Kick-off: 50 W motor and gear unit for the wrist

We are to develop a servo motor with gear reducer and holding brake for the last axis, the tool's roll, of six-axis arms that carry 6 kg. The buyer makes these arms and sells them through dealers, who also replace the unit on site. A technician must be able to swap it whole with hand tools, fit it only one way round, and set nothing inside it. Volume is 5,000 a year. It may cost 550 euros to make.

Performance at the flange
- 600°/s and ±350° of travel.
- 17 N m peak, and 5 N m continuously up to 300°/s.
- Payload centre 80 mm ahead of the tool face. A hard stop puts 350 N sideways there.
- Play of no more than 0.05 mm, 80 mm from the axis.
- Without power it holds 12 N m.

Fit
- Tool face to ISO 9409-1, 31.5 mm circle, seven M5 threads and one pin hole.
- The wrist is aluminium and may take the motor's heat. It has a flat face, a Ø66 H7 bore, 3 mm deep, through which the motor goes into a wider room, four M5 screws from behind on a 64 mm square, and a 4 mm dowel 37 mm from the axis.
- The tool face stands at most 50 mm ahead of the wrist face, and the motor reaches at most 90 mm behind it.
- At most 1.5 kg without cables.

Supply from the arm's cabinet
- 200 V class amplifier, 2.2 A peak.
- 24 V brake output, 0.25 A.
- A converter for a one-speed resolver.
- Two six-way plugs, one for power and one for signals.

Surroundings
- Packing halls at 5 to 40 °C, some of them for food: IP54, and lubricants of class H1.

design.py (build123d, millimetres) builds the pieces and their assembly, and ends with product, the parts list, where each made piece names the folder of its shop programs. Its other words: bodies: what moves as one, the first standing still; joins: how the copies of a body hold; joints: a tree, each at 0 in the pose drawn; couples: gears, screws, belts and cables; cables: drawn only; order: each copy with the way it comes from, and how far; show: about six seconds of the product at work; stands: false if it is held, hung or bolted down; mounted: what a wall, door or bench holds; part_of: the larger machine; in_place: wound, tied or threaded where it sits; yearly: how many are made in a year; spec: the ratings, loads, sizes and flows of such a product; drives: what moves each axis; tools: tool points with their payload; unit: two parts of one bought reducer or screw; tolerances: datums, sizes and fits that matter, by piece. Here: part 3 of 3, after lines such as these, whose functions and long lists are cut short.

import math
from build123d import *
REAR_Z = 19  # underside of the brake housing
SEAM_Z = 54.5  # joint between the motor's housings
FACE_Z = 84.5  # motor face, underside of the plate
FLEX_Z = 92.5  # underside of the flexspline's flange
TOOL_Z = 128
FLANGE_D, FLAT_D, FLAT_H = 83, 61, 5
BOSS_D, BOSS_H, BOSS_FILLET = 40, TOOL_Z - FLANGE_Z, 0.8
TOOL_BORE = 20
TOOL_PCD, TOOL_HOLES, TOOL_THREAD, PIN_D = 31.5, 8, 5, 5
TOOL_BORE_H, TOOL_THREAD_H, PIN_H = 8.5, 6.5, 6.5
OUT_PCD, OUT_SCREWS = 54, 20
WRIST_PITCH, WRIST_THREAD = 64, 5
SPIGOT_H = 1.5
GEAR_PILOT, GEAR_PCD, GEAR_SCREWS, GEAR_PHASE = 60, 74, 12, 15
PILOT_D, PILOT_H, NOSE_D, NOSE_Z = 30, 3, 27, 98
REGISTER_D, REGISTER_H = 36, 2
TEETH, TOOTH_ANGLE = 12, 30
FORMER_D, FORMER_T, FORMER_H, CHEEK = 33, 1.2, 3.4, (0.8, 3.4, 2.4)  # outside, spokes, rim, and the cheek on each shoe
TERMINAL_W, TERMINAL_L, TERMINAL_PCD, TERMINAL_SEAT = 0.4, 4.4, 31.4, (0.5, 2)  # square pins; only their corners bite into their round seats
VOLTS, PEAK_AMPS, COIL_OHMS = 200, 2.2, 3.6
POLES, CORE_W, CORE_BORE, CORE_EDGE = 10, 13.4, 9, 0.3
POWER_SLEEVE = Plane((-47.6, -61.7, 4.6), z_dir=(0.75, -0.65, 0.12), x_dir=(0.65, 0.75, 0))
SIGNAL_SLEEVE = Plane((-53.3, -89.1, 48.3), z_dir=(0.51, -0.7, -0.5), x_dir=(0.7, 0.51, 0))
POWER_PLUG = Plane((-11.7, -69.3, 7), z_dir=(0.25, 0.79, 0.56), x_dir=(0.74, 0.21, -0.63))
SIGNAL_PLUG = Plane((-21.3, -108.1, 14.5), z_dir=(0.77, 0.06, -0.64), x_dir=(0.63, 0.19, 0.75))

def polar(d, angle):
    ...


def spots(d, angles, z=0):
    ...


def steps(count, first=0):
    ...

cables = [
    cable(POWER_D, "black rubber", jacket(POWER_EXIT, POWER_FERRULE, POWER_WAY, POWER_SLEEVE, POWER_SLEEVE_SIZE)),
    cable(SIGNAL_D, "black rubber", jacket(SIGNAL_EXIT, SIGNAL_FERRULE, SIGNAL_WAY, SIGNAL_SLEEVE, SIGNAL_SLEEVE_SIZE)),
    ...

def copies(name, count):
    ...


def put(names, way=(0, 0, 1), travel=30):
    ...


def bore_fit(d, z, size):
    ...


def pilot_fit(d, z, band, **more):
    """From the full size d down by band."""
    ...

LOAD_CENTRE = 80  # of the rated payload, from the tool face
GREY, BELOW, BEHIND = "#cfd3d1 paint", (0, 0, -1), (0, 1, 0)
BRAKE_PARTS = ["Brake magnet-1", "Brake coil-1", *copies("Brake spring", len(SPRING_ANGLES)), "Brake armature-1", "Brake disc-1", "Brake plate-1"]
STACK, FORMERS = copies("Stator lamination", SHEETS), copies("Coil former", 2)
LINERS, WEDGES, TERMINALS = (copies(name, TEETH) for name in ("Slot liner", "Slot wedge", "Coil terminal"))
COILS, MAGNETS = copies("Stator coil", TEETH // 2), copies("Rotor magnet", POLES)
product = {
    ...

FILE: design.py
    "tolerances": {
        "Mounting plate": {"features": [bore_fit(PILOT_D, PILOT_H / 2, "H6"), pilot_fit(GEAR_PILOT, FLEX_Z - FACE_Z + SPIGOT_H / 2, 0.019, position=0.025)]},
        "Stator housing": {"features": [bore_fit(REGISTER_D, REGISTER_H / 2, "H6"), pilot_fit(PILOT_D, FACE_Z - SEAM_Z + PILOT_H / 2, 0.015)]},
        "Brake housing": {"features": [pilot_fit(REGISTER_D, SEAM_Z - REAR_Z + REGISTER_H / 2, 0.016)]},
        "Output flange": {"features": [{"at": [0, BOSS_D / 2, (FLAT_H + BOSS_H) / 2], "size": "h7", "ra": 1.6},
                                       {"at": [0, TOOL_BORE / 2, BOSS_H - TOOL_BORE_H / 2], "size": "H7", "ra": 1.6},
                                       {"at": [TOOL_PCD / 2, 0, BOSS_H - PIN_H / 2], "d": PIN_D, "size": "H7", "position": 0.1}]},
        "Coil former": {"features": [{"at": [round(x, 3), round(y, 3), z], "size": [-0.03, 0.03]}
                                     for x, y, z in spots(TERMINAL_PCD + TERMINAL_SEAT[0], steps(TEETH), FORMER_H - TERMINAL_SEAT[1] / 2)]},
    },
    "cables": cables,
    "order": [
        {"group": "stator", "steps": [
            {"put": STACK[:1]},
            *[put(sheet, travel=5) for sheet in STACK[1:]],
            put(FORMERS[0], travel=5),
            put(FORMERS[1], BELOW, 5),
            put(TERMINALS, BELOW, 5),
            put(LINERS, travel=30),
            *[{"put": [coil], "in_place": "wound"} for coil in COILS],
            put(WEDGES, travel=30),
            put("Ring board-1", BELOW, 10)]},
        {"group": "front end", "steps": [
            {"put": ["Stator housing-1"]},
            put("@stator", BELOW, 30),
            {"put": ["Stator potting-1"], "in_place": "poured"}]},
        {"group": "rotor", "steps": [
            {"put": ["Motor shaft-1"]},
            put("Rotor core-1", BELOW, 80),
            *[put(magnet, (*polar(2, angle), 0), 10) for magnet, angle in zip(MAGNETS, steps(POLES))],
            {"put": ["Rotor bandage-1"], "in_place": "wound"},
            put("Key-2", (1, 0, 0), 10),
            put("Brake hub-1", BELOW, 45),
            put(BRAKE_PARTS, BELOW, 45),  # in plain view and released by its 24 V, so that the hub's cone centres the disc
            put(["Rear bearing outer ring-1", "Rear bearing inner ring-1"], BELOW, 25)]},
        {"group": "power outlet", "steps": [{"put": ["Power outlet-1"]}, put("Power ferrule-1", (0, -1, 0), 15),
                                            put("Power bush-1", (-1, 0, 0), 10), put("Power gasket-1", (0, -1, 0), 5)]},
        {"group": "signal outlet", "steps": [{"put": ["Signal outlet-1"]}, put("Signal ferrule-1", (0, -1, 0), 10), put("Signal bush-1", travel=10)]},
        {"group": "plate", "steps": [{"put": ["Mounting plate-1"]}, put("Motor O-ring-1", BELOW, 5), put("Plate O-ring-1", travel=5)]},
        {"group": "output bearing", "steps": [
            {"put": ["Output bearing outer ring-1", "Output bearing plug-1", "Output bearing inner ring-1", "Output bearing rollers-1"]},
            put("Output seal-1", travel=10),
            put("Bearing O-ring-1", BELOW, 5)]},
        {"group": "circular spline", "steps": [{"put": ["Circular spline-1"]}, put("Spline O-ring-1", BELOW, 5), put("Spline O-ring-2", travel=5)]},
        {"put": ["Brake housing-1"]},
        put(copies("Lead bush", 2), BEHIND, 5),
        put("Wave washer-1", travel=40),
        put("@rotor", travel=55),  # the brake's leads, threaded through their bush first, lie in its channel
        put(copies("Brake screw", 3), travel=40),
        put("@front end", travel=65),
        put(copies("Spring washer", 2), BELOW, 35),
        put(copies("Tie screw", 2), BELOW, 45),
        put(["Front bearing outer ring-1", "Front bearing inner ring-1"]),  # the shaft's tail stands on the press's anvil
        put("Snap ring-1"),
        put("Shaft circlip-1"),
        put("Shaft seal-1"),
        put("Resolver rotor-1", BELOW, 20),
        put("Resolver nut-1", BELOW, 10),
        put("Resolver stator-1", BELOW, 20),
        put(copies("Resolver screw", 2), BELOW, 20),
        put("Cap gasket-1", BELOW, 20),
        put("Resolver cap-1", BELOW, 20),
        put(copies("Cap screw", 2), BELOW, 25),
        put("Earth tag-1", BEHIND, 10),
        put("Earth washer-1", BEHIND, 10),
        put("Earth screw-1", BEHIND, 10),
        put("@power outlet", BEHIND, 15),
        put(copies("Outlet screw", 4), BEHIND, 15),
        put("Signal gasket-1", BEHIND, 10),
        put("Resolver plug-1", BEHIND, 10),  # drawn out again, it frees the cap
        put("@signal outlet", BEHIND, 15),
        put(copies("Signal screw", 2), BEHIND, 15),
        put("Power sleeve-1", POWER_SLEEVE.z_dir),
        put("Signal sleeve-1", SIGNAL_SLEEVE.z_dir),
        put("Power plug-1", POWER_PLUG.z_dir, 10),
        put("Signal plug-1", SIGNAL_PLUG.z_dir, 10),
        put("Plug tag-1", SIGNAL_PLUG.y_dir, 5),
        put("@plate"),
        put(copies("Motor screw", 2), BELOW, 95),
        put("Key-1", (1, 0, 0), 10),
        put("Flexspline-1"),
        put("@output bearing"),
        put(copies("Gear screw", GEAR_SCREWS), BELOW, 20),  # tightened crosswise to 1.4 N m
        put("@circular spline", travel=15),
        put(["Wave generator-1", "Wave bearing-1", "Wave bearing outer race-1"], travel=25),
        put("Cam screw-1", travel=20),
        put("Output flange-1", travel=15),
        put(copies("Flange screw", OUT_SCREWS), travel=25),
        put("Label-1", (0, -1, 0), 30),  # before it, the rims of bearing and flexspline are painted in place
    ],
    "show": [
        {"move": {"A6": 90}, "seconds": 1},
        {"move": {"A6": 350}, "seconds": 1.3},
        {"move": {"A6": -350}, "seconds": 2.5},
        {"move": {"A6": 0}, "seconds": 1.4},
    ],
    "spec": {
        "size": [None, None, TOOL_Z],
        "grams": 1500,
        "volts": VOLTS,
        "watts": 50,
        "ip": 54,
        "mates": [["Output flange-1", f"PCD {TOOL_PCD}"], ["Mounting plate-1", f"holes {WRIST_PITCH}"]],
        "loads": [{"joint": "A6", "newton_metres": 17}, {"on": "Output flange-1", "newtons": 350, "way": [1, 0, 0], "at": [0, 0, TOOL_Z + LOAD_CENTRE]}],
    },
}
